We rent out vehicles by the month, and several grocers now ask for driverless delivery. We need a small four-wheeled electric delivery vehicle without a cab, for public roads; it will be loaded in haste and kept outdoors.

1. Quantity: 120 a year.
2. Load: 100 kg in at least 1.0 m³. Two customers' orders travel apart, and each customer, on the right-hand kerb, can open only their own.
3. Drive: 72 V and 3 kW, like the rest of our fleet; 20 km/h; 80 km on a charge; recharged within 8 hours from a 230 V, 16 A outlet.
4. It starts and parks fully laden on a 15 % ramp.
5. Over everything: at most 3.0 m long, 1.4 m wide and 2.0 m high. At most 600 kg empty. At least 120 mm ground clearance at ride height. It turns round between kerbs 8 m apart.
6. Laden, on a dry road, it stops from 20 km/h within 5 m, and within 8 m after any one brake line fails. A bystander and a remote operator can each stop it.
7. We supply three lidars, 103 mm across and 72 mm high, each with a central M6 thread and two 4 mm dowel holes 89 mm apart in its base. They must keep their aim when outer panels are knocked or replaced.
8. Weather: rain, road salt, frost to -20 °C, and full sun at 40 °C.
9. Abuse: 200 N on the handle of a fully open door, and a 1 kN push anywhere across the front at bumper height, without lasting damage. A scraped panel is replaced without touching the structure.
10. The battery can be exchanged at a depot without raising the vehicle.
11. The maker builds special vehicles from tube and sheet. Frames are welded by hand in jigs, and there are no press tools or large injection moulds.

**Design reasoning**

**What the vehicle must carry and push**

I allow 500 kg empty, so 600 kg laden, or 5.9 kN. A 15 % ramp pulls back with 870 N, and rolling adds about 90 N. On 540 mm tyres that is 960 N × 0.27 m = 260 Nm at the axle. For potholes I take three times the static load.

**Lockers in the middle, electronics at the ends**

Two lockers stand end to end over the battery, each with its own door on the right. Each has about 0.69 m² of side area × 0.91 m width = 0.62 m³. The floor steps up 104 mm over the wheels. Equipment bays fill both ends, behind panels that unscrew. A door hinged at the top would need struts to hold it up, so the doors hinge at their outer edges.

A body with load-bearing skins would be lighter, but then a scraped panel is structure. I choose a welded steel ladder, an aluminium tube body bolted to it, and skins that carry nothing heavier than small sensors and antennas. The ladder's rails are 40 × 60 × 2 mm S355. With the whole 5.9 kN spread between the axles, 5.9 kN × 1,620 mm / 8 over two section moduli of 6,440 mm³ gives 93 MPa, or 278 MPa at 3 g, against 355. The fatigue of the welds is still to be worked out.

The battery is 225 mm high and its bearers' undersides are 182 mm above the road, so it can't drop out without a lift. It slides out to the left on two cross bearers, once the left sill is off.

**One motor and a gearbox, not two hub motors**

Hub motors without gears would each need 130 Nm for the ramp, and would add their mass to the wheels. A bought 72 V, 3 kW motor gives 12 Nm rated and 45 Nm peak. Through a 12 to 1 transaxle at 94 % that is 135 and 508 Nm, so the ramp lies between them: fine for a climb, not for an hour. Parking on it needs 236 / 12 = 20 Nm at the motor; the spring-applied brake on the motor's tail holds 32 Nm.

The rigid rear axle hangs on a V-shaped trailing frame with one ball joint, and a lateral rod holds it sideways. The front has double wishbones on rubber bushes, cut from 10 mm S355 plate. All four corners use the same damper, with 34 mm of stroke each way. That gives about 50 mm each way at the wheels.

**Steering at a standstill**

Each front tyre carries about 1.5 kN. Scrubbing it round takes about 0.8 × 1.5 kN × 61 mm = 73 Nm; the 61 mm come from a scrub radius of 47 mm and a tyre 110 mm wide. At full lock the tie rod's lever is still at least 75 mm, so for both wheels the rack needs at most 146 Nm / 75 mm, or about 2 kN. The geared motor gives 3.5 kN rated. The wheels reach 33 and 30 degrees, and the outer front tyre runs on a circle of about 7.1 m.

**Two brake circuits that both stop straight**

A diagonal split would leave one front brake pulling on the steering, with a scrub radius of 47 mm. I split front from rear. With pads at 0.38 on a 100 mm radius, the 34 mm pistons give 91 N × 4 × 0.38 × 100 / 270 = 51 N per bar at the front axle, and the 25 mm ones 28 N at the rear. A valve passes on only a quarter of the rear pressure's rise above 15 bar, so the front locks first; if the front circuit fails, it passes all. A hard stop uses 3.7 kN at the front, or 73 of the cylinder's 80 bar, and reaches about 0.77 g.

**Skins from few forms**

At 120 a year and without large moulds, the curved skins are vacuum-formed from ABS and ASA with a 3 mm wall, and the tinted front panel from polycarbonate. The body has the same contour at both ends, so nose and tail share a shape, as do front and rear panels, and each fender shape serves two opposite corners. Over 2.4 m and 40 K, ABS grows about 5.5 mm more than aluminium. The surrounds therefore sit on a 5 mm elastic bead, and the removable front and rear panels on screws in wide holes.

Flat panels, brackets and liners are laser-cut, and folded or bent where needed; frames are sawn or bent tube; knuckles are milled and stub axles turned. Small covers are sintered nylon or small mouldings. Each door's skin, pan and ribs are all aluminium, so that they grow alike and the door lies flat on its gasket.

**Keeping the lidars' aim**

Each front lidar is dowelled and screwed to a 10 mm arm welded to the body frame. The pod round it is a cover, but its 3 mm floor is clamped between lidar and arm. The third stands on a milled seat on the roof bridge.

**Knocks and pushes**

A push of 200 N at the door handle, 0.8 m from the hinge, makes 160 Nm. A wire rope with a lever of 153 mm takes it with 1.05 kN; 3 mm rope breaks at about 5 kN.

A steel tube guard takes the front push. At the guard's far end, 1 kN loads the nearer drop tube with 1.95 kN. Over 305 mm and 3,670 mm³ that is 162 MPa, against 235 for S235.

**Supply, air and cables**

The pack holds 72 V × 120 Ah = 8.6 kWh, and a 1 kW converter makes 12 V. Steering, brakes and computer hang on a branch with its own 20 Ah battery, so the vehicle can still stop if the pack fails. A latching relay answers two buttons, a radio stop and the controller's heartbeat: it opens the contactor and brakes at once.

A filtered fan moves 40 l/s, which carries 48 W per kelvin. With 1 kW of equipment heat and sun, the air leaves 21 K warmer.

Trunks run under the floor, above the battery. Motor cables and brake hoses hang in loops for the suspension's travel.

**Building and servicing it**

The ladder is welded, dip-primed inside and out, coated and plugged. The front module and rear axle bolt up from below. The body goes on over shims, and 13 mm holes for its M8 bolts let it be lined up. Then come lockers, doors, equipment, skins, battery, roof sensors, guard and wheels.

**Check against the brief**

- Quantity: one every two working days. Jigs and single-sided forms suit that; the hours of welding and fitting are still to be added up.
- Load: the rails' sum includes the 100 kg, but floor and shelves are to be tested under hasty loading; 1.25 m³ against 1.0, met; separate doors met.
- 72 V, 3 kW: met. Speed: 200 rpm at the wheels gives 20 km/h, met.
- Range: about 39 Wh/km for rolling and air, and 25 for 0.5 kW of electronics, take 5.1 kWh over 80 km; to be tested.
- Charging: 8.6 kWh at 1.5 kW takes about 6 hours of the 8; met above freezing. Lithium cells mustn't be charged below 0 °C, so the pack and the 12 V backup battery need heaters before release.
- Ramp: met, starting and parked. The parking brake acts through an open differential, so one wheel on ice frees it. Before release, each rear wheel needs its own parking brake, set only at rest, that holds the 236 Nm alone, at some cost in mass and wiring. The tyre off the ice then holds 870 N on about (5.9 - 2 × 1.5) / 2 = 1.45 kN, a grip of 0.6; a wet ramp may not give that, so it is to be tested.
- Size: 2.63 m long, 1.21 m wide, 1.80 m high, against 3.0, 1.4 and 2.0; met.
- Mass: 500 kg is an estimate; to be weighed.
- Clearance: 136 mm under the front subframe, about 130 fully laden, against 120; met.
- Turning: 7.1 m between kerbs 8 m apart, met. The outer wheel turns further than ideal, so the tyres scrub at full lock.
- Stopping: with 0.3 s for pressure to build, about 4 m, and 7 m on the rear circuit alone; to be tested.
- Stop by others: radio met within range of its 868 MHz link, but an operator farther off needs a stop over the cellular router, set up before release; the buttons are only at the rear, so a bystander in front has none. Two more must go on the front corners before release.
- Lidars: the dowels hold their heading. The pods' floors lie under the front two, so their tilt after a hard knock or a change of pod is to be tested. Before release, these two must stand on metal instead, with the pods fastened on their own, and the rails and bridge under the third, which come off with the roof, need dowels.
- Weather: to be tested.
- Door: the rope holds; its eyes, the blocks bonded into the doors and the hinges are to be tested.
- Front push: met at bumper height. The same push on the hoop's upper corner could bend a mounting plate, so both 10 mm plates must become thicker; the rear has no guard.
- Panels: met, though bonded ones must be cut from their bead, and the roof and its rails come off before a surround does.
- Battery: met, but its eight bolts are undone from below, in about 170 mm of height.
- Maker's limits: no press tools and only small mouldings; met.
- Public roads: lamps and indicators are fitted; approval for driverless use is still to be obtained.

The model doesn't yet have the changes needed before release: it still has only the parking brake on the motor, stop buttons only at the rear, a remote stop only over 868 MHz, no battery heaters, the thin guard plates, the front lidars on the pods' floors, and no dowels in the rails and bridge under the third.

One more point to watch: the steering arm passes the lower wishbone by only about 3 mm at full lock and droop, to be measured on the first front module.

design.py (build123d, millimetres) builds the pieces and their assembly, and ends with product, the parts list, where each made piece names the folder of its shop programs. Its other words: bodies: what moves as one, the first standing still; joins: how the copies of a body hold; joints: a tree, each at 0 in the pose drawn; stops: copies that meet at the end of a range; loops: pins that close a linkage; couples: gears, screws, belts and cables; rolls: how it runs on the floor; springs: their two ends; cables: drawn only; order: each copy with the way it comes from, and how far; show: about six seconds of the product at work; along: threaded on before the wire is fixed; bends: pressed aside as the other moves; carries: the load of its use; yearly: how many are made in a year; spec: the ratings, loads, sizes and flows of such a product; drives: what moves each axis; tools: tool points with their payload. Part 1 of 6:

FILE: design.py
"""Cabless delivery vehicle. x is forward, y left, z up; the origin lies on the road, midway between the axles."""
from functools import cache
from itertools import accumulate
from math import acos, asin, atan2, cos, degrees, dist, hypot, radians, sin, sqrt, tan

from build123d import *


X, Y, Z = Vector(1, 0, 0), Vector(0, 1, 0), Vector(0, 0, 1)
BOTH = (1, -1)
CUT, KEEP = Mode.SUBTRACT, Mode.INTERSECT
HERE, TURNED = Location(), Rot(0, 0, 180)
ENDS = [HERE, TURNED]
PLACES = {}  # every piece's name, and the places of its copies

# ---------------------------------------------------------------- main sizes
WHEELBASE, TRACK = 1620, 890
AXLE_X, AXLE_Z = WHEELBASE / 2, 270
TYRE_WIDTH = 110
SIDE_Y, WALL, SEAM = 490, 3, 3  # the flat flank, the skins' wall, a panel gap
BOND, BEAD = 0.2, 5  # glue or tape between two skins; the elastic bead between skins and frame, which takes up their 3 mm of growth in the sun
SINTERED, MOULDED, DRAFT = 2, 2.5, 1  # walls and draft of the small covers
WAIST_Z, SILL_Z, SKIRT_Z = 675, 557, 165
STEP_X = (432, 566)  # the waist seam climbs from the sill between these

# Upper body: a roof arc, a corner and a leaning end, the same at front and rear
ROOF_Z, ROOF_R, ROOF_ANGLE, CORNER_R, END_LEAN = 1455, 7500, 6.7, 370, 1.5
BAND_Y, BAND_CROWN, BAND_LAP, SHOULDER_R = 400, 11, 20, 60  # the black band laps over the yellow surrounds
BAND_Z = (662, 1276)  # foot of the front and rear panels, and their seam with the roof
OPENING = 73  # the side opening lies this far inside the contour
BROW_X, BROW_Z, BROW_Y, BROW_SLOPE, BROW_LEAN, BROW_FLANK, BROW_R = 1139, 1337, 165, 16, 6, 48, 16

# Lower body: rows of height, x of the nose on the centre line, and corner radius
NOSE_ROWS = [(140, 1152, 85), (165, 1178, 85), (210, 1220, 85), (280, 1257, 85), (340, 1273, 85), (470, 1282, 85),
             (540, 1279, 85), (590, 1269, 80), (640, 1247, 70), (675, 1224, 61), (700, 1204, 60)]
ARCH_X, ARCH_Z, ARCH_R = 815, 287, 305
FLARE, FLARE_WIDE, FLARE_HIGH = 15, 450, 372  # the arch stands out by FLARE, and fades into the flank on this ellipse
FENDER_X = 348  # seam between fender and sill
SKIRT_NOTCH = (400, 475, 222)  # the skirt is cut up to this height between the wheels
PAD_X, PAD_Y, PAD_Z = 1287, 235, (284, 500)  # flat radar panel in the nose
RADAR_WINDOW = (212, 114, 343)  # width, height, middle
INSERT_Y, INSERT_Z, INSERT_R = 396, 514, 75
BEZEL_Y, BEZEL_Z = 165, (470, 566)  # flat field in the insert, for the green lights
LAMP_Y, LAMP_Z, LAMP_D = 325, 590, 92


# ---------------------------------------------------------------- features
def at(point, z=Z, x=None):
    """The place at point whose z and x axes lie along the given ways."""
    z = Vector(z).normalized()
    x = Vector(x) if x is not None else X if abs(z.X) < 0.9 else Y
    return Location(Plane(Vector(point), (x - z * x.dot(z)).normalized(), z))


def flank(y):
    """Sketch plane at y, drawn in x and z. Its normal is -y."""
    return Plane.XZ.offset(-y)


def across(x):
    """Sketch plane at x, drawn in y and z. Its normal is +x."""
    return Plane.YZ.offset(x)


def polar(r, angle, centre=(0, 0)):
    return centre[0] + r * cos(radians(angle)), centre[1] + r * sin(radians(angle))


def outline(*corners):
    """A face through corners (u, v), or (u, v, radius) where they are rounded."""
    with BuildSketch() as sketch:
        Polygon(*[c[:2] for c in corners], align=None)
        for corner in (c for c in corners if len(c) > 2 and c[2]):
            fillet(sketch.vertices().sort_by_distance((*corner[:2], 0))[0], corner[2])
    face = sketch.sketch.face()
    return face if face.normal_at().Z > 0 else -face


def mirrored(*corners):
    """Corners for u > 0, completed about u = 0."""
    return [*corners, *[(-c[0], *c[1:]) for c in corners[::-1] if c[0]]]


def prism(face, plane, depth, mode=Mode.ADD):
    return extrude(plane * face, abs(depth), dir=plane.z_dir * (1 if depth > 0 else -1), mode=mode)


def block(x, y, z, r=0, axis=Axis.Z, mode=Mode.ADD):
    """A block between pairs of x, y and z, with its edges along axis rounded."""
    low, high = zip(sorted(x), sorted(y), sorted(z))
    solid = Solid.make_box(*(b - a for a, b in zip(low, high)), Plane(low))
    add(solid.fillet(r, solid.edges().filter_by(axis)) if r else solid, mode=mode)


def rod(d, start, way, length, mode=Mode.ADD):
    add(Solid.make_cylinder(d / 2, length, Plane(at(start, way))), mode=mode)


def drill(d, starts, way, depth):
    """Holes of one size, each from its start along way."""
    add([Solid.make_cylinder(d / 2, depth, Plane(at(start, way))) for start in starts], mode=CUT)


def turned(*corners, place=HERE, mode=Mode.ADD):
    """A section (radius, z) revolved about the z axis of place."""
    add(place * Solid.revolve(Plane.XZ * outline(*corners), 360, Axis.Z), mode=mode)


def smooth(rows, z, column):
    """A column of rows at height z, on a smooth curve through them."""
    k = max(i for i in range(len(rows) - 1) if rows[i][0] <= z or i == 0)
    near = lambda i: (rows[max(i - 1, 0)], rows[min(i + 1, len(rows) - 1)])
    m0, m1 = ((b[column] - a[column]) / (b[0] - a[0]) for a, b in (near(k), near(k + 1)))
    h = rows[k + 1][0] - rows[k][0]
    t = (z - rows[k][0]) / h
    return (1 + 2 * t) * (1 - t) ** 2 * rows[k][column] + t * t * (3 - 2 * t) * rows[k + 1][column] + h * t * (1 - t) * ((1 - t) * m0 - t * m1)


def inset_corners(corners, amount, closed=True):
    """The corners of an outline, moved to its left by amount."""
    points, moved = [Vector(*c[:2]) for c in corners], []
    for k, p in enumerate(points):
        sides = [(points[k - 1], p)] * (closed or k > 0) + [(p, points[(k + 1) % len(points)])] * (closed or k < len(points) - 1)
        a, b = (Z.cross((q - o).normalized()) for o, q in (sides[0], sides[-1]))
        p = p + (a + b) * (amount / (1 + a.dot(b)))
        moved.append((p.X, p.Y, *corners[k][2:]))
    return moved


def folded(corners, thickness, radius):
    """The section of a folded sheet, whose metal lies to the left of the corners."""
    points, other = [Vector(*c) for c in corners], inset_corners(corners, thickness, False)
    left = [None, *((b - a).cross(c - b).Z > 0 for a, b, c in zip(points, points[1:], points[2:])), None]
    rounded = lambda side, outer: [(*c, 0 if turn is None else radius + thickness * (turn == outer)) for c, turn in zip(side, left)]
    return outline(*rounded(corners, True), *rounded(other, False)[::-1])


def tube_section(width, height, wall, radius):
    with BuildSketch() as sketch:
        RectangleRounded(width, height, radius)
        RectangleRounded(width - 2 * wall, height - 2 * wall, radius - wall, mode=CUT)
    return sketch.sketch.face()


def tube(section, way, length):
    """A length of box tube about the origin. Its width lies along the next axis."""
    prism(tube_section(*section), Plane(way * (-length / 2), Vector(way.Z, way.X, way.Y), way), length)


def bent_tube(section, start, heading, toward, steps):
    """Box tube through the bender's steps: ("FEED", length), ("TURN", angle), ("BEND", angle, radius)."""
    face, lengths = Plane(start, toward, heading) * tube_section(*section), []
    point, heading, toward = Vector(start), Vector(heading), Vector(toward)
    for word, amount, *radius in steps:
        if word == "FEED":
            lengths.append(Solid.extrude(face, heading * amount))
            face, point = face.translate(heading * amount), point + heading * amount
        elif word == "TURN":
            toward = toward.rotate(Axis((0, 0, 0), heading), amount)
        else:
            hub, swing = point + toward * radius[0], Axis((0, 0, 0), heading.cross(toward))
            lengths.append(Solid.revolve(face, amount, Axis(hub, swing.direction)))
            face = face.rotate(Axis(hub, swing.direction), amount)
            heading, toward = heading.rotate(swing, amount), toward.rotate(swing, amount)
            point = hub - toward * radius[0]
    add(lengths[0].fuse(*lengths[1:], glue=True))


def hexagon(across_flats, start, way, length, mode=Mode.ADD):
    prism(outline(*[polar(across_flats / sqrt(3), 60 * k) for k in range(6)]), Plane(at(start, way)), length, mode)


def ball(radius, centre=(0, 0, 0), mode=Mode.ADD):
    add(Pos(centre) * Solid.make_sphere(radius), mode=mode)


# ---------------------------------------------------------------- holes and standard parts
# A set of holes is (diameter, starts, way, depth). Tapped holes are drawn at the thread's major diameter.
PITCH = {3: 0.5, 4: 0.7, 5: 0.8, 6: 1, 8: 1.25, 10: 1.5, 12: 1.75, 20: 2.5}
CLEARANCE = {3: 3.4, 4: 4.5, 5: 5.5, 6: 6.6, 8: 9, 10: 11, 12: 13}
SLEEVE_D, SLEEVE_HOLE = {8: 13, 10: 16, 12: 18}, {8: 13.2, 10: 16.2, 12: 18.2}
WIDE = 12  # the bolts of body and battery stand in sleeves of this size, which take up the scatter of the welded frames
SLEEVES = {"Beam sleeve": (10, 38), "Bearer sleeve": (WIDE, 38), "Outrigger sleeve": (WIDE, 58), "Subframe sleeve": (12, 58), "Saddle sleeve": (10, 27), "Deck sleeve": (WIDE, 28),
           "Rail sleeve": (8, 38)}  # bolt and length
WASHERS = {8: (8.4, 23, 4), 10: (10.5, 30, 2.5)}  # bore, outside, thickness: DIN 6340, which bridges a wide hole, and ISO 7093
RIVET_NUT_HOLE, DOWEL, STUD = 9, 4, (6, 16)  # M6 rivet nuts give thin tubes their threads, and M6 studs give sheets theirs
COLLAR_HOLE, COLLAR_RIM, GROMMET_HOLE = 9.2, 1, 10  # collars keep M6 screws from crushing plastic
TAPPING_PILOT, TAPPING_CLEARANCE = 3.3, 4.8  # for 4.2 screws
INSERT, CLINCH = (4, 8, 5), (4, 5.4, 0.9)  # heat-set insert: thread, length, hole; self-clinching nut: thread, hole, shank
LOCK_D, LOCK_FLATS, LOCK_PLAY = 19, 16, 0.2  # the standard double-D of 19 mm cam locks and key switches
NUTS = {6: (10, 5.2, 7), 8: (13, 6.8, 9.2), 10: (16, 8.4, 11.4), 12: (18, 10.8, 14.4), 20: (30, 18, 24)}  # ISO 7040: flats, hexagon, height
SOCKET_HEADS = {3: 5.5, 4: 7, 5: 8.5, 6: 10, 8: 13, 10: 16, 12: 18}  # ISO 4762
BUTTON_HEADS = {4: (7.6, 2.2), 5: (9.5, 2.75), 6: (10.5, 3.3), 8: (14, 4.4)}  # ISO 7380
HEXAGON_HEADS = {8: 5.3, 10: 6.4, 12: 7.5}  # ISO 4017


def tap_blind(d, starts, way, depth):
    """Blind tapped holes, with the core drilled three pitches deeper."""
    drill(d, starts, way, depth)
    drill(round(d - PITCH[d] + 0.01, 1), starts, way, depth + 3 * PITCH[d])


def clear(holes, grip, d=None):
    """Clearance holes through the grip that lies before a set of tapped holes."""
    drill(d or CLEARANCE[holes[0]], holes[1], -holes[2], grip)


def sleeved(d, starts, way, depth):
    """Bolt holes across a tube. The near wall takes a sleeve, which stands on the far wall, so that the bolt can't crush the tube."""
    drill(CLEARANCE[d], starts, way, depth)
    drill(SLEEVE_HOLE[d], starts, way, 6)


def double_d(play=0):
    """The section of a lock's body. The flats of its hole take the key's torque."""
    with BuildSketch() as sketch:
        Circle((LOCK_D + play) / 2)
        Rectangle(LOCK_FLATS + play, 2 * LOCK_D, mode=KEEP)
    return sketch.sketch.face()


def heads(holes, grip, *frames):
    """Places of the screws that pass through grip into a set of holes."""
    return [frame * at(Vector(start) - holes[2] * grip, -holes[2]) for frame in frames or [HERE] for start in holes[1]]


def tails(holes, *frames):
    """Places of the nuts at the far ends of a set of through holes."""
    return [frame * at(Vector(start) + holes[2] * holes[3], holes[2]) for frame in frames or [HERE] for start in holes[1]]


def lifted(places, gap=BOND):
    return [place * Pos(0, 0, gap) for place in places]


def sides(point, z=Z, x=None):
    """A place on the left, and its like on the right."""
    flip = lambda v, s: None if v is None else Vector(Vector(v).X, s * Vector(v).Y, Vector(v).Z)
    return [at(flip(point, s), flip(z, s), flip(x, s)) for s in BOTH]


def four(x, y, z):
    return [Pos(a * x, b * y, z) for a in BOTH for b in BOTH]


@cache
def make_socket_screw(d, length):
    with BuildPart() as part:
        rod(SOCKET_HEADS[d], (0, 0, 0), Z, d)
        rod(d, (0, 0, 0), -Z, length)
        hexagon(0.8 * d, (0, 0, d), -Z, 0.55 * d, CUT)
    return part.part


@cache
def make_button_screw(d, length):
    head, height = BUTTON_HEADS[d]
    with BuildPart() as part:
        turned((0, -length), (d / 2, -length), (d / 2, 0), (head / 2, 0), (head / 2, 0.3 * height), (0.22 * head, height), (0, height))
        hexagon(0.6 * d, (0, 0, height), -Z, 0.6 * height, CUT)
    return part.part


def make_countersunk_screw(d, length):
    with BuildPart() as part:
        turned((0, -length), (d / 2, -length), (d / 2, -0.62 * d), (1.12 * d, 0), (0, 0))
        hexagon(0.66 * d, (0, 0, 0), -Z, 0.4 * d, CUT)
    return part.part


@cache
def make_hexagon_bolt(d, length):
    with BuildPart() as part:
        hexagon(NUTS[d][0], (0, 0, 0), Z, HEXAGON_HEADS[d])
        rod(d, (0, 0, 0), -Z, length)
    return part.part


@cache
def make_tapping_screw(length):
    with BuildPart() as part:
        turned((0, -length), (0.4, -length), (2.1, 3.4 - length), (2.1, 0), (4, 0), (4, 2), (2.6, 3.5), (0, 3.5))
    return part.part


@cache
def make_lock_nut(d):
    flats, body, height = NUTS[d]
    with BuildPart() as part:
        hexagon(flats, (0, 0, 0), Z, body)
        rod(0.9 * flats, (0, 0, 0), Z, height)
        drill(d, [(0, 0, 0)], Z, height)
    return part.part


def make_ring(bore, outside, thickness):
    with BuildPart() as part:
        rod(outside, (0, 0, 0), Z, thickness)
        drill(bore, [(0, 0, 0)], Z, thickness)
    return part.part


def make_stand_shim():
    """Slotted, so that it slides in beside its bolt."""
    with BuildPart() as part:
        block((-15, 15), (-15, 15), (0, STAND_SHIM), 5)
        drill(CLEARANCE[WIDE], [(0, 0, 0)], Z, STAND_SHIM)
        block((-CLEARANCE[WIDE] / 2, CLEARANCE[WIDE] / 2), (-15, 0), (0, STAND_SHIM), mode=CUT)
    return part.part


def make_sleeve(name):
    d, length = SLEEVES[name]
    with BuildPart() as part:
        rod(SLEEVE_D[d], (0, 0, 0), -Z, length)
        drill(CLEARANCE[d], [(0, 0, 0)], -Z, length)
    return part.part


def make_rivet_nut():
    """Its flush head, and the bulge that setting raises behind the wall, are left out"""
    with BuildPart() as part:
        turned((3, -15), (RIVET_NUT_HOLE / 2, -15), (RIVET_NUT_HOLE / 2, 0), (3, 0))
    return part.part


def make_dowel(length=10):
    with BuildPart() as part:
        rod(DOWEL, (0, 0, 0), Z, length)
        chamfer(part.edges().filter_by(GeomType.CIRCLE), 0.4)
    return part.part


def make_stud():
    """Pressed into a sheet, flush with its far face."""
    with BuildPart() as part:
        rod(STUD[0], (0, 0, 0), Z, STUD[1])
        chamfer(part.edges().sort_by(Axis.Z)[-1], 0.6)
    return part.part


def make_insert():
    with BuildPart() as part:
        turned((INSERT[0] / 2, -INSERT[1]), (INSERT[2] / 2, -INSERT[1]), (INSERT[2] / 2, 0), (INSERT[0] / 2, 0))
    return part.part


def make_clinch_nut():
    d, hole, shank = CLINCH
    with BuildPart() as part:
        turned((d / 2, -shank), (hole / 2, -shank), (hole / 2, 0), (3.95, 0), (3.95, 2), (d / 2, 2))
    return part.part


def make_screw_collar():
    with BuildPart() as part:
        turned((3.2, -WALL), (4.5, -WALL), (4.5, 0), (8, 0), (8, COLLAR_RIM), (3.2, COLLAR_RIM))
    return part.part


def make_lead_grommet(bore=5):
    with BuildPart() as part:
        turned((bore / 2, -3), (5, -3), (6, -1.55), (4.95, -1.55), (4.95, 1.55), (7, 1.55), (7, 3), (bore / 2, 3))
    return part.part


def make_standoff():
    with BuildPart() as part:
        turned((1.5, 0), (2.1, 0), (2.1, STANDOFF), (1.5, STANDOFF))
    return part.part


# ---------------------------------------------------------------- upper skins
ROOF_CENTRE = (0, ROOF_Z - ROOF_R)
CORNER_CENTRE = polar(ROOF_R - CORNER_R, 90 - ROOF_ANGLE, ROOF_CENTRE)
CROWN_R = ROOF_R + BAND_CROWN  # the roof is part of a sphere


def end_x(z, inset=0):
    """x of the leaning end at height z."""
    x, top = polar(CORNER_R - inset, END_LEAN, CORNER_CENTRE)
    return x + (top - z) * tan(radians(END_LEAN))


def contour_z(x, inset=0):
    """Height of the roof's contour at x."""
    if abs(x) < polar(ROOF_R - inset, 90 - ROOF_ANGLE)[0]:
        return ROOF_CENTRE[1] + sqrt((ROOF_R - inset) ** 2 - x * x)
    return CORNER_CENTRE[1] + sqrt((CORNER_R - inset) ** 2 - (abs(x) - CORNER_CENTRE[0]) ** 2)


def crown(y):
    """How far the band's underside lies outside the contour at y."""
    return BAND_CROWN - CROWN_R + sqrt(CROWN_R ** 2 - y * y)


def contour(inset, foot):
    """The upper body's side contour, drawn in x and z, from the front foot over the roof to the rear one."""
    a, b, c = (polar(CORNER_R - inset, angle, CORNER_CENTRE) for angle in (END_LEAN, 45, 90 - ROOF_ANGLE))
    start, rear = (end_x(foot, inset), foot), lambda p: (-p[0], p[1])
    return Wire([Edge.make_line(start, a), Edge.make_three_point_arc(a, b, c), Edge.make_three_point_arc(c, (0, ROOF_Z - inset), rear(c)),
                 Edge.make_three_point_arc(rear(c), rear(b), rear(a)), Edge.make_line(rear(a), rear(start))])


def contour_face(inset, foot):
    line = contour(inset, foot)
    return Face(Wire([*line.edges(), Edge.make_line(line @ 1, line @ 0)]))


def over_contour(section, foot=600):
    """A section (distance outside the contour, y) carried along the contour."""
    start = Plane((end_x(foot), 0, foot), (cos(radians(END_LEAN)), 0, sin(radians(END_LEAN))), (-sin(radians(END_LEAN)), 0, cos(radians(END_LEAN))))
    return Solid.sweep(start * section, Plane.XZ * contour(0, foot), is_frenet=False)


@cache
def shoulder_body(inset):
    """The left shoulder as a solid rim, inset from the painted face."""
    r, centre = SHOULDER_R - inset, (BAND_CROWN - CROWN_R, 0)
    angle = degrees(asin((SIDE_Y - SHOULDER_R) / (CROWN_R - SHOULDER_R)))
    hub = polar(CROWN_R - SHOULDER_R, angle, centre)
    first = polar(CROWN_R - inset, degrees(asin((BAND_Y - 3 * BAND_LAP - inset) / CROWN_R)), centre)
    with BuildSketch() as section:
        with BuildLine():
            RadiusArc(first, polar(r, angle, hub), inset - CROWN_R)
            ThreePointArc(polar(r, angle, hub), polar(r, 45, hub), polar(r, 90, hub))
            Polyline(polar(r, 90, hub), (-150 - inset, SIDE_Y - inset), (-150 - inset, first[1]), first)
        make_face()
    return over_contour(section.sketch.face())


@cache
def surround_blank():
    """The yellow arch round the left opening, before its holes."""
    with BuildPart() as part:
        add(shoulder_body(0))
        block((-1300, 1300), (BAND_Y - BAND_LAP, SIDE_Y + 10), (WAIST_Z + 1, 1500), mode=KEEP)
        add(shoulder_body(WALL), mode=CUT)
        prism(contour_face(OPENING, 500), flank(SIDE_Y + 10), 200, CUT)
    return part.part


@cache
def band_body(outset, half_width=BAND_Y + 20):
    """The black band over front, roof and rear as a solid rim, outset from the surrounds' face."""
    with BuildSketch() as section:
        with BuildLine():
            edge = BAND_CROWN - CROWN_R + sqrt((CROWN_R + outset) ** 2 - half_width ** 2)
            ThreePointArc((edge, -half_width), (BAND_CROWN + outset, 0), (edge, half_width))
            Polyline((edge, half_width), (-200 + outset, half_width), (-200 + outset, -half_width), (edge, -half_width))
        make_face()
    return over_contour(section.sketch.face())


@cache
def band_panel():
    """The upright part of the band at the front, before its holes."""
    with BuildPart() as part:
        add(band_body(BOND + WALL))
        block((0, 1300), (-BAND_Y, BAND_Y), (BAND_Z[0], BAND_Z[1] - 1), mode=KEEP)
        add(band_body(BOND), mode=CUT)
    return part.part


@cache
def brow_body(inset):
    """The hood over the front cameras."""
    top = Plane((BROW_X, 0, BROW_Z), z_dir=(sin(radians(BROW_SLOPE)), 0, cos(radians(BROW_SLOPE))))
    front = Plane((BROW_X, 0, BROW_Z), z_dir=(cos(radians(BROW_LEAN)), 0, sin(radians(BROW_LEAN))))
    flanks = [Plane((BROW_X, s * BROW_Y, BROW_Z), z_dir=top.z_dir * sin(radians(BROW_FLANK)) + Y * s * cos(radians(BROW_FLANK))) for s in BOTH]
    with BuildPart() as part:
        block((960 - inset, 1200), (-380, 380), (1240 - inset, 1450))
        for plane in (top, front, *flanks):
            split(bisect_by=plane.offset(-inset), keep=Keep.BOTTOM)
        fillet([e for e in part.edges() if e.center().X > 961 and e.center().Z > 1241], BROW_R - inset)
    return part.part


def roof_blank():
    with BuildPart() as part:
        add(band_body(BOND + WALL))
        add(brow_body(0))
        block((-1300, 1300), (-BAND_Y, BAND_Y), (BAND_Z[1] + 1, 1500), mode=KEEP)
        add(band_body(BOND), mode=CUT)
        add(brow_body(WALL), mode=CUT)
    return part.part


# ---------------------------------------------------------------- lower skins
def nose_x(y, z):
    return smooth(NOSE_ROWS, z, 1) - BAND_CROWN * (y / BAND_Y) ** 2


def side_y(x, z):
    """Half width of the lower body: the flank, and the flare round the arch."""
    u, v = x - ARCH_X, max(z - ARCH_Z, 0)
    r = max(hypot(u, v), 1)
    reach = r / max(hypot(u / FLARE_WIDE, v / FLARE_HIGH), 1e-3)
    t = min(max((reach - r) / (reach - ARCH_R + 25), 0), 1) if r > ARCH_R - 25 else 1
    bond = BOND * max(1, (z - SILL_Z) / 35)  # the bead is thicker along the waist
    return SIDE_Y + bond + FLARE * t ** 3 * (10 - 15 * t + 6 * t * t)


def fender_point(s, z):
    """The front left fender at height z: s runs along the flank to 1, round the corner to 2, and on across the nose."""
    r = smooth(NOSE_ROWS, z, 2)
    hub = (nose_x(SIDE_Y - r, z) - r, SIDE_Y - r)
    if s <= 1:
        x = FENDER_X - 30 + s * (hub[0] - FENDER_X + 30)
        return Vector(x, side_y(x, z), z)
    if s <= 2:
        x, y = polar(r, 90 * (2 - s), hub)
        return Vector(x + nose_x(y, z) * (s - 1) - nose_x(hub[1], z) * (s - 1), y + (side_y(x, z) - SIDE_Y) * (y - hub[1]) / r, z)
    y = hub[1] - 100 * (s - 2)
    return Vector(nose_x(y, z), y, z)


def nose_point(s, z):
    return Vector(nose_x(-s, z), -s, z)


def outward(point, s, z):
    return (point(s, z + 1) - point(s, z - 1)).cross(point(s + 0.01, z) - point(s - 0.01, z)).normalized()


def on_lower(point, s, z, outset=0):
    """A place on the lower body, facing out."""
    return at(point(s, z) + outward(point, s, z) * outset, outward(point, s, z))


def on_fender(x, z):
    first, last = (fender_point(s, z).X for s in (0, 1))
    return on_lower(fender_point, (x - first) / (last - first), z)


def on_band(y, z, outset=BOND + WALL):
    """A place on the front of the black band, where the contour is z high."""
    angle = max(degrees(asin((z - CORNER_CENTRE[1]) / CORNER_R)) if z > CORNER_CENTRE[1] else 0, END_LEAN)
    x = polar(CORNER_R, angle, CORNER_CENTRE)[0] if angle > END_LEAN else end_x(z)
    way = Vector(cos(radians(angle)), 0, sin(radians(angle)))
    return at(Vector(x, y, z) + way * (crown(y) + outset), way + Y * (y / CROWN_R))


def under_crown(x, y):
    """A place on the roof's underside, facing out."""
    return Pos(0, 0, ROOF_CENTRE[1]) * at((0, 0, 0), (x, y, sqrt(CROWN_R ** 2 - x * x - y * y))) * Pos(0, 0, CROWN_R + BOND)


def pierce(d, places, depth=8):
    """Holes square to a skin at the given places."""
    add([place * Pos(0, 0, -depth) * Solid.make_cylinder(d / 2, depth + 2) for place in places], mode=CUT)


def right(place):
    """The mirror image of a place, for pieces that are their own mirror image."""
    plane = Plane(place)
    return sides(plane.origin, plane.z_dir, plane.x_dir)[1]


def lofted(point, stations, inset, closing):
    """A body lofted through level rows of a surface, inset from it."""
    rows, middle = [], [point(s, AXLE_Z) for s in stations]
    run = [0, *accumulate((b - a).length for a, b in zip(middle, middle[1:]))]
    for z in range(NOSE_ROWS[0][0], NOSE_ROWS[-1][0] + 1, 28):
        ways = [outward(point, s, z) for s in stations]
        row = [point(s, z) - Vector(n.X, n.Y) * (inset / (n.X ** 2 + n.Y ** 2)) for s, n in zip(stations, ways)]
        back = [row[-1], *(Vector(*p, z) for p in closing(row[0], row[-1])), row[0]]
        rows.append(Wire([Edge.make_spline(row, parameters=run), *(Edge.make_line(a, b) for a, b in zip(back, back[1:]))]))
    return Solid.make_loft(rows)


@cache
def fender_body(inset):
    stations = [k / 24 for k in range(25)] + [1 + k / 6 for k in range(1, 7)] + [2.2, 2.45]
    return lofted(fender_point, stations, inset, lambda a, b: [(b.X, 340 - inset), (a.X, 340 - inset)])


@cache
def nose_body(inset):
    return lofted(nose_point, [-420, -210, 0, 210, 420], inset, lambda a, b: [(1120 - inset, b.Y), (1120 - inset, a.Y)])


def fender_outline():
    """The front fender's trim line, in x and z."""
    low, high = SILL_Z - SEAM / 2, WAIST_Z - 1
    with BuildSketch() as sketch:
        add(outline((FENDER_X + 1, SKIRT_NOTCH[2]), (SKIRT_NOTCH[0], SKIRT_NOTCH[2], 20), (SKIRT_NOTCH[1], SKIRT_Z, 20), (1320, SKIRT_Z), (1320, high),
                    (STEP_X[1], high, 20), (STEP_X[0], low, 20), (FENDER_X + 1, low)))
        with Locations((ARCH_X, ARCH_Z)):
            Circle(ARCH_R, mode=CUT)
    return sketch.sketch.face()


@cache
def fender_blank():
    with BuildPart() as part:
        add(fender_body(0))
        prism(fender_outline(), flank(BAND_Y + 1), -150, KEEP)
        add(fender_body(WALL), mode=CUT)
    return part.part


@cache
def pad_body(inset, half_width=PAD_Y, heights=PAD_Z):
    """A flat panel in the nose, with sloping rims."""
    size = (2 * half_width, heights[1] - heights[0])
    with BuildPart() as part:
        with BuildSketch(across(PAD_X - inset)):
            with Locations((0, sum(heights) / 2)):
                RectangleRounded(size[0] - 1.15 * inset, size[1] - 1.15 * inset, 24 - 0.575 * inset)
        extrude(amount=-50, taper=-30)
        fillet(part.edges().group_by(Axis.X)[-1], 7 - inset)
    return part.part


@cache
def nose_blank():
    with BuildPart() as part:
        add(nose_body(0))
        add(pad_body(0))
        block((1000, 1300), (1 - BAND_Y, BAND_Y - 1), (SKIRT_Z, BAND_Z[0] - 2), mode=KEEP)
        add(nose_body(WALL), mode=CUT)
        add(pad_body(WALL), mode=CUT)
    return part.part


def insert_outline():
    return outline(*mirrored((INSERT_Y - 8, INSERT_Z, INSERT_R), (INSERT_Y, BAND_Z[0] - 2)))


@cache
def insert_blank():
    with BuildPart() as part:
        add(nose_body(-BOND - WALL))
        add(pad_body(0, BEZEL_Y, BEZEL_Z))
        prism(insert_outline(), across(1150), 200, KEEP)
        add(nose_body(-BOND), mode=CUT)
        add(pad_body(WALL, BEZEL_Y, BEZEL_Z), mode=CUT)
    return part.part


def sill_outline():
    return outline(*mirrored((FENDER_X - 1, SKIRT_NOTCH[2]), (FENDER_X - 1, SILL_Z - SEAM / 2)))


def make_left_sill():
    """Comes off for the battery"""
    with BuildPart() as part:
        prism(sill_outline(), flank(SIDE_Y), WALL)
        pierce(CLEARANCE[6], SILL_SCREWS)
    return part.part


def make_right_sill():
    (x, z), (length, height) = HATCH, HATCH_SIZE
    with BuildPart() as part:
        prism(sill_outline(), flank(WALL - SIDE_Y), WALL)
        block((x - length / 2 - SEAM, x + length / 2 + SEAM), (-SIDE_Y, WALL - SIDE_Y), (z - height / 2 - SEAM, z + height / 2 + SEAM), 12 + SEAM, Axis.Y, CUT)
        pierce(12, [READER_AT])
    return part.part


def make_hatch():
    (x, z), (length, height) = HATCH, HATCH_SIZE
    with BuildPart() as part:
        block((x - length / 2, x + length / 2), (-SIDE_Y, WALL - SIDE_Y), (z - height / 2, z + height / 2), 12, Axis.Y)
        prism(double_d(LOCK_PLAY), Plane(HATCH_LOCK), -WALL, CUT)
    return part.part


def pod_notch():
    """Behind the pod: the lidar's arm and lead pass here, clear of the skin."""
    (near, far), top = POD_NOTCH_X, POD[2] + POD_SLOT[0] - 1
    return outline((near, WAIST_Z - 15), (far, WAIST_Z - 15), (far, top, 5), (near, top, 5))


def surround(side):
    """side is 1 on the left, -1 on the right."""
    with BuildPart() as part:
        add(surround_blank())
        pierce(BUTTON_HOLE, [DOOR_CAMERA])
        prism(pod_notch(), flank(SIDE_Y + 1), SHOULDER_R, CUT)
        pierce(TAPPING_PILOT, [place for place in PLACES["Panel screw"] if place.position.Y > 0], 12)
    return part.part if side > 0 else mirror(part.part, Plane.XZ)


def make_left_surround():
    return surround(1)


def make_right_surround():
    return surround(-1)


def make_front_panel():
    """Dark-tinted; the display shines through it, and it comes off for the front bay."""
    with BuildPart() as part:
        add(band_panel())
        pierce(PANEL_HOLE, PANEL_SCREWS)
        pierce(BUTTON_HOLE, PANEL_CAMERAS)
    return part.part


def make_rear_panel():
    """Service panel"""
    with BuildPart() as part:
        add(band_panel())
        pierce(STOP_HOLE, STOP_BUTTONS)
        pierce(PANEL_HOLE, PANEL_SCREWS)
        pierce(BUTTON_HOLE, PANEL_CAMERAS[:1])
    return part.part


def make_screw_boss():
    """Bonded behind the surround, for a screw of the front or rear panel"""
    with BuildPart() as part:
        rod(BOSS_D, (0, 0, 0), Z, 10)
        drill(TAPPING_PILOT, [(0, 0, 0)], Z, 10)
    return part.part


def make_seam_seal():
    """Under the roof's edge."""
    with BuildPart() as part:
        add(band_body(BOND + WALL - 1))
        block((0, 1300), (BAND_LAP + 1 - BAND_Y, BAND_Y - BAND_LAP - 1), (BAND_Z[1] - 1.7, BAND_Z[1] + 1), mode=KEEP)
        add(band_body(-3), mode=CUT)
    return part.part


def make_roof():
    with BuildPart() as part:
        add(roof_blank())
        pierce(ROOF_POST_HOLE, [place * Pos(0, 0, ROOF_POST) for place in PLACES["Roof post"]], 20)
        pierce(BROW_HOLE, BROW_CAMERAS)
        pierce(BUTTON_HOLE, [BROW_SENSOR])
        pierce(22, [GROMMET_AT * Pos(0, 0, WALL)])
        pierce(12, [ANTENNA_AT], 24)
        pierce(AERIAL_STUD[0] + 0.5, [AERIAL_AT])
    return part.part


def make_grommet(hole=22, bore=12, lip=3):
    r, inner = hole / 2, bore / 2
    with BuildPart() as part:
        turned((inner, -2.5), (r + lip, -2.5), (r + lip, -0.3), (r - 0.05, -0.3), (r - 0.05, WALL + 0.3), (r + lip, WALL + 0.3), (r + 1, WALL + 2.5), (inner, WALL + 2.5))
    return part.part


def make_left_fender_cap():
    """Painted oval over the place for a side marker."""
    with BuildPart() as part:
        with BuildSketch(Plane.XY.offset(-1)):
            SlotOverall(*FENDER_CAP[:2])
        extrude(amount=FENDER_CAP[2] + 1)
        fillet(part.edges().group_by(Axis.Z)[-1], FENDER_CAP[2] - 2)
        add(FENDER_CAP_AT.inverse() * fender_body(-BOND), mode=CUT)
    return part.part


def make_right_fender_cap():
    return mirror(make_left_fender_cap(), Plane.XZ)


def make_brow_window():
    with BuildPart() as part:
        prism(outline(*mirrored((156, -17, 8), (140, 17, 10))), Plane.XY, 2)
    return part.part


def fender(sensors):
    with BuildPart() as part:
        add(fender_blank())
        pierce(SONAR_HOLE, sensors)
    return part.part


def make_fender_a():
    """Front right and rear left."""
    return mirror(fender(SONARS_A), Plane.XZ)


def make_fender_b():
    """Front left and rear right."""
    return fender(SONARS_B)


def lamp_windows(front):
    """For both lamps and, at the front, the speaker; in y and z."""
    return [Pos(s * LAMP_Y, LAMP_Z) * Face(Wire.make_circle(LAMP_D / 2 + SEAM)) for s in BOTH] + [outline(*mirrored((55, SLOT_Z[0], 3.5), (55, SLOT_Z[1], 3.5)))] * front


def lamp_holes(front):
    for window in lamp_windows(front):
        prism(window, across(1200), 100, CUT)
    if front:
        drill(LIGHT_HOLE, [(1250, y, z) for y, z in GREEN_LIGHTS], X, 50)


def radar_window():
    width, height, z = RADAR_WINDOW
    return outline(*mirrored((width / 2, z - height / 2, 10), (width / 2, z + height / 2, 10)))


def arm_notches():
    """Where the guard's arms pass."""
    return [outline((y - 29, SKIRT_Z - 10), (y + 29, SKIRT_Z - 10), (y + 29, BEAM_Z + 18, 5), (y - 29, BEAM_Z + 18, 5)) for y in (GUARD_ARM_Y, -GUARD_ARM_Y)]


def fascia(front):
    with BuildPart() as part:
        add(nose_blank())
        lamp_holes(front)
        pierce(COLLAR_HOLE, NOSE_SCREWS)
        pierce(HOLDER_HOLE, HOLDERS)
        pierce(HOLDER_PIN[0], [place * Pos(HOLDER_PIN[1], 0, 0) for place in HOLDERS])
        for window in [radar_window(), *arm_notches()] * front:
            prism(window, across(1100), 200, CUT)
    return part.part


def make_sonar_holder():
    """A wedge in the body's colour, which lifts a sonar's gaze off the road and over the guard. It leans toward x, and its pin clocks it."""
    (pin, reach), flange = HOLDER_PIN, 1.5
    with BuildPart() as part:
        add(HOLDER_SEAT * Solid.make_cylinder(10, 20, Plane.XY.offset(-20)))
        split(bisect_by=Plane.XY, keep=Keep.TOP)
        rod(HOLDER_HOLE + 6, (0, 0, 0), Z, flange)
        rod(pin + 4, (reach, 0, 0), Z, flange)
        rod(HOLDER_HOLE - 0.4, (0, 0, 0), -Z, WALL)
        rod(pin - 0.4, (reach, 0, 0), -Z, WALL)
        pierce(SONAR_HOLE + 0.2, [HOLDER_SEAT], 25)
    return part.part


def make_nose():
    return fascia(True)


def make_tail():
    """Like the nose"""
    return fascia(False)


def lamp_insert(front):
    with BuildPart() as part:
        add(insert_blank())
        lamp_holes(front)
    return part.part


def make_nose_insert():
    return lamp_insert(True)


def make_tail_insert():
    return lamp_insert(False)


HATCH, HATCH_SIZE = (-127, 345), (306, 130)
HATCH_LOCK, READER_AT = at((-140, -SIDE_Y, 375), -Y), at((8, -SIDE_Y, 524), -Y)
NOSE_SCREWS = [at((PAD_X, s * y, z), X) for y, z in ((97, 473), (192, 362)) for s in BOTH]
SLOT_Z = (642, 650)
LIGHT_PITCH, LIGHT_ROWS, LIGHT_HOLE = 36, (530, 548), 17
GREEN_LIGHTS = [(LIGHT_PITCH * (k - (count - 1) / 2), z) for z, count in zip(LIGHT_ROWS, (8, 7)) for k in range(count)]
SONAR_HOLE, BUTTON_HOLE, BROW_HOLE, BOSS_D, ROOF_POST_HOLE = 15, 14, 26, 14, 24
FENDER_CAP, FENDER_CAP_AT = (56, 28, 6), on_fender(1040, 596)
POD_NOTCH_X = (1166, 1203)
STOP_HOLE = 22.3  # panel hole to IEC 60947-5-1
CORNER_SONAR = on_lower(fender_point, 1.45, 463)
SONARS_A, SONARS_B = [CORNER_SONAR, on_fender(524, 555), on_fender(368, 474)], [CORNER_SONAR, on_fender(592, 558)]
HOLDER_HOLE, HOLDER_PIN, HOLDER_LEAN = 24, (3, -16), 35  # the pin's hole and its place; the skin faces 27 degrees down, so the sonars look 6 to 8 degrees up
HOLDER_SEAT = Pos(0, 0, -WALL / 2) * Rot(0, HOLDER_LEAN, 0) * Pos(0, 0, 12)
HOLDERS = [at(nose_point(s * y, 246), outward(nose_point, s * y, 246), Z) * Rot(0, 0, s * turn) for y, turn in ((125, 0), (340, 22)) for s in BOTH]  # the outer ones look outward, past the hoop
NOSE_SONARS = [place * Pos(0, 0, BOND) * HOLDER_SEAT for place in HOLDERS]
DOOR_CAMERA = at((-18, SIDE_Y - SHOULDER_R * (1 - cos(radians(25))), ROOF_Z + crown(SIDE_Y - SHOULDER_R) - SHOULDER_R * (1 - sin(radians(25)))), (0, cos(radians(25)), sin(radians(25))))
PANEL_CAMERAS = [on_band(0, 1214), on_band(-45, 1195)]
STOP_BUTTONS = [on_band(s * 290, 1000) for s in BOTH]
PANEL_SCREWS = [on_band(s * (BAND_Y - BAND_LAP / 2), z) for s in BOTH for z in (720, 980, 1220)]
PANEL_HOLE = 6  # leaves the panels room to grow in the sun
SILL_SCREW = (338, (270, 500))
SILL_SCREWS = [at((s * SILL_SCREW[0], SIDE_Y, z), Y) for s in BOTH for z in SILL_SCREW[1]]
BROW_FRONT = at((BROW_X, 0, BROW_Z), (cos(radians(BROW_LEAN)), 0, sin(radians(BROW_LEAN))), Y) * Pos(0, -35, 0)
BROW_CAMERAS = [BROW_FRONT * Pos(y, 0, 0) for y in (-90, 0, 90)]
BROW_SENSOR = at((BROW_X, 0, BROW_Z), (sin(radians(BROW_SLOPE)), 0, cos(radians(BROW_SLOPE)))) * Pos(-48, 0, 0)
ANTENNA_AT, ROOF_CABLE = Pos(905, 0, 1430), (-250, 110)
GROMMET_AT = under_crown(*ROOF_CABLE)
AERIAL, AERIAL_STUD = (90, 20), (16, 14)  # diameter and height; thread and length
AERIAL_AT = under_crown(-530, 0) * Pos(0, 0, WALL)  # behind the bridge
SKIN_SCREWS = [end * place for end in ENDS for place in NOSE_SCREWS]
PLACES.update({
    "Left surround": [HERE], "Right surround": [HERE], "Front panel": [HERE], "Rear panel": [TURNED], "Roof": [HERE], "Brow window": [BROW_FRONT],
    "Panel screw": [end * place for end in ENDS for place in PANEL_SCREWS], "Seam seal": ENDS, "Sill screw": SILL_SCREWS,
    "Fender A": ENDS, "Fender B": ENDS, "Left fender cap": [FENDER_CAP_AT], "Right fender cap": [right(FENDER_CAP_AT)],
    "Left sill": [HERE], "Right sill": [HERE], "Hatch": [HERE],
    "Nose": [HERE], "Tail": [TURNED], "Nose insert": [HERE], "Tail insert": [TURNED],
    "Skin screw": lifted(SKIN_SCREWS, COLLAR_RIM), "Screw boss": [end * place * at((0, 0, -2 * WALL - 1.5 * BOND), -Z) for end in ENDS for place in PANEL_SCREWS],
    "Sonar": lifted([end * place for end in ENDS for place in [*map(right, SONARS_A), *SONARS_B, *NOSE_SONARS]]),
    "Sonar holder": lifted([end * place for end in ENDS for place in HOLDERS]),
})

# ---------------------------------------------------------------- ladder frame
RAIL_TUBE, FLAT_RAIL_TUBE, SQUARE_TUBE = (40, 60, 2, 4), (60, 40, 2, 4), (40, 40, 2, 4)  # width, height, wall, corner
CRADLE_TUBE = (40, 40, 3, 6)  # the rear one carries the axle's pivot at its middle
RAIL_Y, RAIL_Z, FRAME_X = 190, 510, 1150
RAIL_LOW, RAIL_TOP, RAIL_IN, RAIL_OUT = RAIL_Z - 30, RAIL_Z + 30, RAIL_Y - 20, RAIL_Y + 20
FRAME_Y = SIDE_Y - WALL  # the skins' inner face
LADDER_Y = FRAME_Y - BEAD  # the ladder ends short of it, for the scatter of its welding and the body's float
CRADLE_X, CRADLE_Y, CRADLE_Z, BEARER_X = 400, LADDER_Y - 20, 202, 282
CRADLE_LOW, CRADLE_TOP = CRADLE_Z - 20, CRADLE_Z + 20
END_X, BEAM_Z, BEAM_LENGTH = FRAME_X - 20, 175, 680
POST_X, DECK_Z, CAP, STAND_SHIM = 970, 659, 8, 3  # the body lies on the outriggers, and is shimmed down to four caps
STAND_TOP = DECK_Z - 15 - STAND_SHIM
BODY_BOLT_Y, SUBFRAME_BOLT_X, GUARD_ARM_Y, GUARD_BOLT_Y = 350, 110, 270, 42
TRAY_X, TRAY = (590, 1028), 3
TRAY_TAPS = (6, [(a * 35, b * 60, 0) for a in BOTH for b in BOTH], Z, 12)
VALVE_ON_TRAY = (-54, 120)
VALVE_TAPS = (6, [(VALVE_ON_TRAY[0], VALVE_ON_TRAY[1] + s * 22, 0) for s in BOTH], Z, 12)
BATTERY_SIZE = (600, 760, 225)  # it slides out to the left on the two bearers, between the skirt posts
BATTERY_TAPS = (10, [(s * BEARER_X, y, 0) for s in BOTH for y in (-300, -100, 100, 300)], Z, 22)
BATTERY_SOCKET_X, BATTERY_SOCKETS = -245, {"plus": (28, 145), "minus": (28, 105), "signal": (22, 65)}  # diameter and height, on the face behind the left sill
BATTERY_GUIDE, UNDERTRAY, UNDERTRAY_SCREW_Y = 8, 2, (-410, -200, 200, 410)
# The ladder is dip-primed inside and out, and its open ends are plugged. Each upright vents into the tube above it, and drains through the tube under it.
VENT, DRAIN, PLUG_DEPTH, PLUG_HEAD = 5, 8, 14, 3
SILL_DRAIN, RAIL_DRAIN_X = (CRADLE_X - 8, 8), 480  # the sills drain beside the undertray's edge


def closed_tube(section, way, length, vent=VENT):
    """A level tube that is welded shut at both ends, with a vent in its underside."""
    with BuildPart() as part:
        tube(section, way, length)
        drill(vent, [(0, 0, 0)], -Z, 40)
    return part.part


def upright(length):
    with BuildPart() as part:
        tube(SQUARE_TUBE, Z, length)
    return part.part


def tube_plug(section):
    """Its ribs spring against the tube's bore"""
    width, height, wall, radius = section
    inside = lambda gap: [(gap - size / 2, size / 2 - gap) for size in (width, height)]
    with BuildPart() as part:
        block(*inside(0), (0, PLUG_HEAD), radius)
        block(*inside(wall + 1.5), (-PLUG_DEPTH, 0), 1)
        for z in range(-PLUG_DEPTH + 1, -2, 4):
            block(*inside(wall - 0.03), (z, z + 1.5), radius - wall)
        block(*inside(wall + 3.5), (-PLUG_DEPTH, 0), mode=CUT)
    return part.part


def make_frame_rail():
    with BuildPart() as part:
        tube(RAIL_TUBE, X, 2 * FRAME_X)
        sleeved(12, [(AXLE_X + s * SUBFRAME_BOLT_X, 0, 30) for s in BOTH], -Z, 60)
        drill(DRAIN, [(s * POST_X, 0, 0) for s in BOTH], Z, 30)  # under the body stands
        drill(DRAIN, [(s * x, 0, 0) for s in BOTH for x in (RAIL_DRAIN_X, END_X - 6)], -Z, 30)  # into the open, and into the drop tubes
    return part.part


def make_cross_member():
    return closed_tube(FLAT_RAIL_TUBE, Y, 2 * RAIL_IN, DRAIN)


def make_outrigger():
    with BuildPart() as part:
        tube(FLAT_RAIL_TUBE, Y, LADDER_Y - RAIL_OUT)
        sleeved(WIDE, [(0, BODY_BOLT_Y - (LADDER_Y + RAIL_OUT) / 2, -30)], Z, 60)
        drill(DRAIN, [(0, CRADLE_Y - (LADDER_Y + RAIL_OUT) / 2, 0)], -Z, 30)  # into the hanger
    return part.part


def make_hanger():
    return upright(RAIL_LOW - CRADLE_TOP)


def make_sill_tube():
    with BuildPart() as part:
        tube(SQUARE_TUBE, X, 2 * CRADLE_X + 40)
        drill(DRAIN, [(s * SILL_DRAIN[0], SILL_DRAIN[1], 20) for s in BOTH], -Z, 40)  # under the hangers
    return part.part


def make_cradle_tube():
    return closed_tube(CRADLE_TUBE, Y, 2 * CRADLE_Y - 40, DRAIN)


def make_bearer():
    """Runs from sill to sill, level with their tops, so that the battery is carried all the way in."""
    with BuildPart() as part:
        tube(RAIL_TUBE, Y, 2 * CRADLE_Y - 40)
        sleeved(WIDE, [(0, y, -20) for x, y, z in BATTERY_TAPS[1] if x > 0], Z, 40)
        drill(RIVET_NUT_HOLE, [(0, y, -20) for y in UNDERTRAY_SCREW_Y], Z, 5)
        drill(DRAIN, [(0, 0, 0)], -Z, 20)
    return part.part


def make_battery_guide():
    """Its mouth leads the battery in, and its hook stops it over the bolts."""
    side, end = BATTERY_SIZE[0] / 2 + 1, BATTERY_SIZE[1] / 2
    with BuildPart() as part:
        prism(outline((BEARER_X - 26, -end - 20, 4), (side + 20, -end - 20, 8), (side + 20, end + 60, 4), (side + 12, end + 60, 4), (side, end + 10, 30), (side, -end, 4), (BEARER_X - 26, -end, 4)),
              Plane.XY.offset(-BATTERY_GUIDE / 2), BATTERY_GUIDE)
    return part.part

def make_drop_tube():
    return upright(RAIL_LOW - BEAM_Z - 20)


def make_bumper_beam():
    with BuildPart() as part:
        tube(SQUARE_TUBE, Y, BEAM_LENGTH)
        sleeved(10, [(-20, a * GUARD_ARM_Y + b * GUARD_BOLT_Y, 0) for a in BOTH for b in BOTH], X, 40)
        drill(DRAIN, [(0, s * RAIL_Y, 20) for s in BOTH], -Z, 40)  # under the drop tubes
    return part.part


def make_body_stand():
    return upright(STAND_TOP - CAP - RAIL_TOP)


def make_stand_cap():
    with BuildPart() as part:
        block((-26, 26), (-26, 26), (-CAP, 0), 6)
        drill(8, [(0, 0, 0)], -Z, CAP)
    return part.part


def make_tray():
    """Carries the brake actuator and its valve; a second one carries the backup battery."""
    with BuildPart() as part:
        block((-72, 72), (-RAIL_OUT + 8, RAIL_OUT - 8), (-TRAY, 0), 8)
        clear(TRAY_TAPS, TRAY)
        clear(VALVE_TAPS, TRAY)
    return part.part


def make_undertray():
    """It stays on while the battery is changed: the socket reaches the bolts through it."""
    with BuildPart() as part:
        block((-CRADLE_X - 15, CRADLE_X + 15), (-CRADLE_Y, CRADLE_Y), (-UNDERTRAY, 0), 25)
        clear(BATTERY_TAPS, UNDERTRAY, WASHERS[10][1] + 6)
        drill(CLEARANCE[6], [(s * BEARER_X, y, 0) for s in BOTH for y in UNDERTRAY_SCREW_Y], -Z, UNDERTRAY)
        drill(DRAIN + 4, [(s * x, 0, 0) for s in BOTH for x in (BEARER_X, CRADLE_X)], -Z, UNDERTRAY)  # under the drains
    return part.part


def make_battery():
    length, width, height = BATTERY_SIZE
    with BuildPart() as part:
        block((-length / 2, length / 2), (-width / 2, width / 2), (0, height - 6), 30)
        block((-length / 2 - 8, length / 2 + 8), (-width / 2 - 8, width / 2 + 8), (height - 46, height - 38), 38)  # lid flange
        for x in range(-240, 241, 80):
            block((x - 14, x + 14), (-width / 2 + 50, width / 2 - 50), (height - 6, height), 12)  # beads in the lid
        for d, z in BATTERY_SOCKETS.values():
            rod(d, (BATTERY_SOCKET_X, width / 2, z), Y, 20)
        for x in (-120, 120):  # handles
            block((x - 75, x + 75), (width / 2, width / 2 + 52), (100, 116), 14)
            block((x - 59, x + 59), (width / 2, width / 2 + 36), (100, 116), mode=CUT)
        drill(*BATTERY_TAPS)
    return part.part


BATTERY_AT, TRAYS = Pos(0, 0, CRADLE_TOP), [Pos(x, 0, RAIL_LOW) for x in TRAY_X]
PLACES.update({
    "Frame rail": sides((0, RAIL_Y, RAIL_Z)),
    "Cross member": [Pos(x, 0, RAIL_Z) for x in (END_X, CRADLE_X, -CRADLE_X, -END_X)],
    "Outrigger": [at((a * CRADLE_X, b * (LADDER_Y + RAIL_OUT) / 2, RAIL_Z), Z, X * b) for a in BOTH for b in BOTH],
    "Hanger": four(CRADLE_X, CRADLE_Y, (RAIL_LOW + CRADLE_TOP) / 2),
    "Sill tube": [end * Pos(0, CRADLE_Y, CRADLE_Z) for end in ENDS],
    "Tube plug": [end * place for end in ENDS for place in sides((CRADLE_X + 20, CRADLE_Y, CRADLE_Z), X) + sides((END_X, BEAM_LENGTH / 2, BEAM_Z), Y)],
    "Rail plug": [end * place for end in ENDS for place in sides((FRAME_X, RAIL_Y, RAIL_Z), X)],
    "Cradle tube": [Pos(s * CRADLE_X, 0, CRADLE_Z) for s in BOTH],
    "Bearer": [Pos(s * BEARER_X, 0, CRADLE_Z) for s in BOTH],
    "Battery guide": [at((0, 0, CRADLE_TOP + BATTERY_GUIDE / 2), Z * s, X * s) for s in BOTH],
    "Drop tube": four(END_X, RAIL_Y, (RAIL_LOW + BEAM_Z + 20) / 2),
    "Bumper beam": [Pos(s * END_X, 0, BEAM_Z) for s in BOTH],
    "Body stand": four(POST_X, RAIL_Y, (STAND_TOP - CAP + RAIL_TOP) / 2),
    "Stand cap": four(POST_X, RAIL_Y, STAND_TOP), "Stand shim": [place for s in BOTH for place in sides((s * POST_X, RAIL_Y, STAND_TOP))],
    "Tray": TRAYS,
    "Undertray": [Pos(0, 0, CRADLE_LOW)],
    "Undertray screw": [at((s * BEARER_X, y, CRADLE_LOW - UNDERTRAY), -Z) for s in BOTH for y in UNDERTRAY_SCREW_Y],
    "Battery": [BATTERY_AT],
    "Bearer sleeve": heads(BATTERY_TAPS, 40, BATTERY_AT), "Battery washer": heads(BATTERY_TAPS, 40, BATTERY_AT),
    "Battery bolt": heads(BATTERY_TAPS, 40 + WASHERS[10][2], BATTERY_AT),
})

# ---------------------------------------------------------------- dampers and ball joints
PLATE, LUG, EYE_WIDTH = 10, 5, 24  # the suspension's plate and lugs; each pair of lugs is welded round a gauge as wide as the eye
DAMPER_LOW, DAMPER_TOP = (300, 190), (255, 535)  # y and z of the eyes, at both axles
DAMPER_LENGTH, DAMPER_STROKE, LUG_HEIGHT = dist(DAMPER_LOW, DAMPER_TOP), 34, 25
REAR_DAMPER_X = -700
SPRING_OUTER, SPRING_COILS, SPRING_FITTED = 64, 9, 180
ROAD_SPRINGS = {"Front spring": (9, 222), "Rear spring": (8, 234)}  # wire and free length: 1,870 and 1,430 N at ride height with half the payload
SPRING_FOOT = DAMPER_LENGTH - 46 - SPRING_FITTED
SEAT_RIM, SEAT_PILOT = SPRING_OUTER / 2 + 1, 22.5  # radii of both spring seats
DAMPER_TUBE, PISTON = 215, (140, 160)  # the tube's top and the piston's faces, from the lower eye
BUMP_STOP, REBOUND_STOP = (28, 24), (28, 12)  # free stroke and thickness of each rubber; the stroke ends 6 mm into it
BALL_R, LINK_BALL_R, BALL_PLAY, STUD_NECK, LINK_NECK = 11, 9, 0.05, 22, 20
KNUCKLE_NECK = 25  # the knuckle's studs are longer: steering arm and bolt heads pass over the lower wishbone at full lock and droop
BALL_TAPS = (8, [(s * 29, 0, -PLATE / 2) for s in BOTH], Z, PLATE)
BALL_SEAT, BALL_FLANGE, LUG_HOLE, STUD_HOLE = 37, 6, 10.2, {10: 10.1, 12: 12.1}
RAIL_PLAY, LUG_LEG, LUG_HOOK = 0.5, 12, 20  # a plate's play on the rail; the width of the top lug's legs, and the length of its inner one


def rail_notch():
    """Where a plate straddles the left rail; in y and z."""
    inner, r = RAIL_IN - RAIL_PLAY, RAIL_TUBE[3] - 1
    return outline((inner, RAIL_LOW, r), (RAIL_OUT, RAIL_LOW, r), (RAIL_OUT, RAIL_TOP, r), (inner, RAIL_TOP, r))


def make_top_lug():
    """It straddles the rail and is welded to three of its walls, so that the damper loads them in their own planes."""
    (y, z), foot, hook = DAMPER_TOP, RAIL_LOW + RAIL_TUBE[3], RAIL_TOP - LUG_HOOK
    inner, outer = RAIL_IN - LUG_LEG, RAIL_OUT + LUG_LEG
    with BuildPart() as part:
        prism(outline((RAIL_Y, foot), (outer, foot, 6), (outer, z - 25, 12), (y + 19, z - 20, 16), (y + 19, z + 22, 16), (inner, RAIL_TOP + LUG_LEG, 10), (inner, hook, 6), (RAIL_Y, hook)), across(-LUG / 2), LUG)
        prism(rail_notch(), across(-LUG / 2), LUG, CUT)
        drill(LUG_HOLE, [(-LUG, y, z)], X, 2 * LUG)
    return part.part


def make_low_lug():
    with BuildPart() as part:
        prism(outline(*mirrored((21, -LUG_HEIGHT), (15, 16, 13))), across(-LUG / 2), LUG)
        drill(LUG_HOLE, [(-LUG, 0, 0)], X, 2 * LUG)
    return part.part


def damper_eye(z):
    rod(32, (-7, 0, z), X, 14)
    ball(BALL_R + BALL_PLAY, (0, 0, z), CUT)


def make_damper_body():
    """At the ends of the stroke the piston is still 10 mm from the bore's floor, and 6 from its top."""
    top, foot = PISTON[1] + sum(REBOUND_STOP), PISTON[0] - DAMPER_STROKE - 10
    with BuildPart() as part:
        turned((0, 12), (6.5, 12), (6.5, 24), (20, 34), (20, DAMPER_TUBE - 2), (18, DAMPER_TUBE), (6.05, DAMPER_TUBE), (6.05, top), (16.05, top), (16.05, foot), (0, foot))
        damper_eye(0)
    return part.part


def make_damper_rod():
    seat, cup = SPRING_FOOT + SPRING_FITTED, DAMPER_TUBE + sum(BUMP_STOP)
    with BuildPart() as part:
        turned((0, PISTON[0]), (16, PISTON[0]), (16, PISTON[1]), (6, PISTON[1]), (6, cup), (18, cup), (18, cup + 4), (10, cup + 8), (10, seat - 6), (SEAT_PILOT, seat - 6), (SEAT_PILOT, seat), (SEAT_RIM, seat), (SEAT_RIM, seat + 4),
               (6.5, seat + 10), (6.5, DAMPER_LENGTH - 12), (0, DAMPER_LENGTH - 12))
        damper_eye(DAMPER_LENGTH)
    return part.part


def make_bump_stop():
    """Rubber of 75 Shore A. It adds about 2.5 kN at the end of the stroke, so the wheel bears three times its load there."""
    with BuildPart() as part:
        turned((6, 0), (14, 0, 2), (17, BUMP_STOP[1] / 2), (17, BUMP_STOP[1]), (6, BUMP_STOP[1]))
    return part.part


def make_rebound_stop():
    with BuildPart() as part:
        turned((6, 0), (13, 0), (12, REBOUND_STOP[1], 2), (6, REBOUND_STOP[1]))
    return part.part


def make_damper_ball():
    with BuildPart() as part:
        ball(BALL_R)
        rod(14, (-EYE_WIDTH / 2, 0, 0), X, EYE_WIDTH)
        drill(10.1, [(-EYE_WIDTH / 2, 0, 0)], X, EYE_WIDTH)
    return part.part


def make_spring_seat():
    with BuildPart() as part:
        turned((20, -10), (27, -10), (SEAT_RIM, -5), (SEAT_RIM, 0), (SEAT_PILOT, 0), (SEAT_PILOT, 6), (20, 6))
    return part.part


def road_spring(name):
    outer, inner = SPRING_OUTER / 2, SPRING_OUTER / 2 - ROAD_SPRINGS[name][0]
    with BuildPart() as part:
        turned((inner, 0), (outer, 0), (outer, SPRING_FITTED), (inner, SPRING_FITTED))
    return part.part


def make_front_spring():
    return road_spring("Front spring")


def make_rear_spring():
    return road_spring("Rear spring")


def make_ball_housing():
    with BuildPart() as part:
        turned((0, -17), (14, -17), (18, -13), (18, BALL_R / 2), (0, BALL_R / 2))
        block((-39, 39), (-20, 20), (-PLATE / 2 - BALL_FLANGE, -PLATE / 2), 18)
        ball(BALL_R + BALL_PLAY, mode=CUT)
        clear(BALL_TAPS, BALL_FLANGE)
    return part.part


def ball_stud(radius, neck, d, grip):
    """Its neck thickens toward the collar. A key in the hexagon socket of its tip holds it while a ring spanner turns the lock nut."""
    tip = neck + grip + 1.4 * d
    with BuildPart() as part:
        ball(radius)
        turned((0, 0), (radius / 2, 0), (radius / 2, 0.85 * radius), (d / 2 + 1, neck - 6), (d / 2 + 1, neck), (d / 2, neck), (d / 2, tip), (0, tip))
        hexagon(NUTS[d][0], (0, 0, neck), -Z, 5)
        hexagon(d / 2, (0, 0, tip), -Z, d / 2 + 1, CUT)
    return part.part


def make_ball_stud():
    return ball_stud(BALL_R, KNUCKLE_NECK, 12, KNUCKLE_GRIP)


def make_pivot_stud():
    return ball_stud(BALL_R, STUD_NECK, 12, PLATE)


def make_tie_stud():
    """The rack's peak force bends its neck with 370 MPa."""
    return ball_stud(BALL_R, STUD_NECK, 12, STEERING_ARM)


def make_link_stud():
    return ball_stud(LINK_BALL_R, LINK_NECK, 10, PLATE)
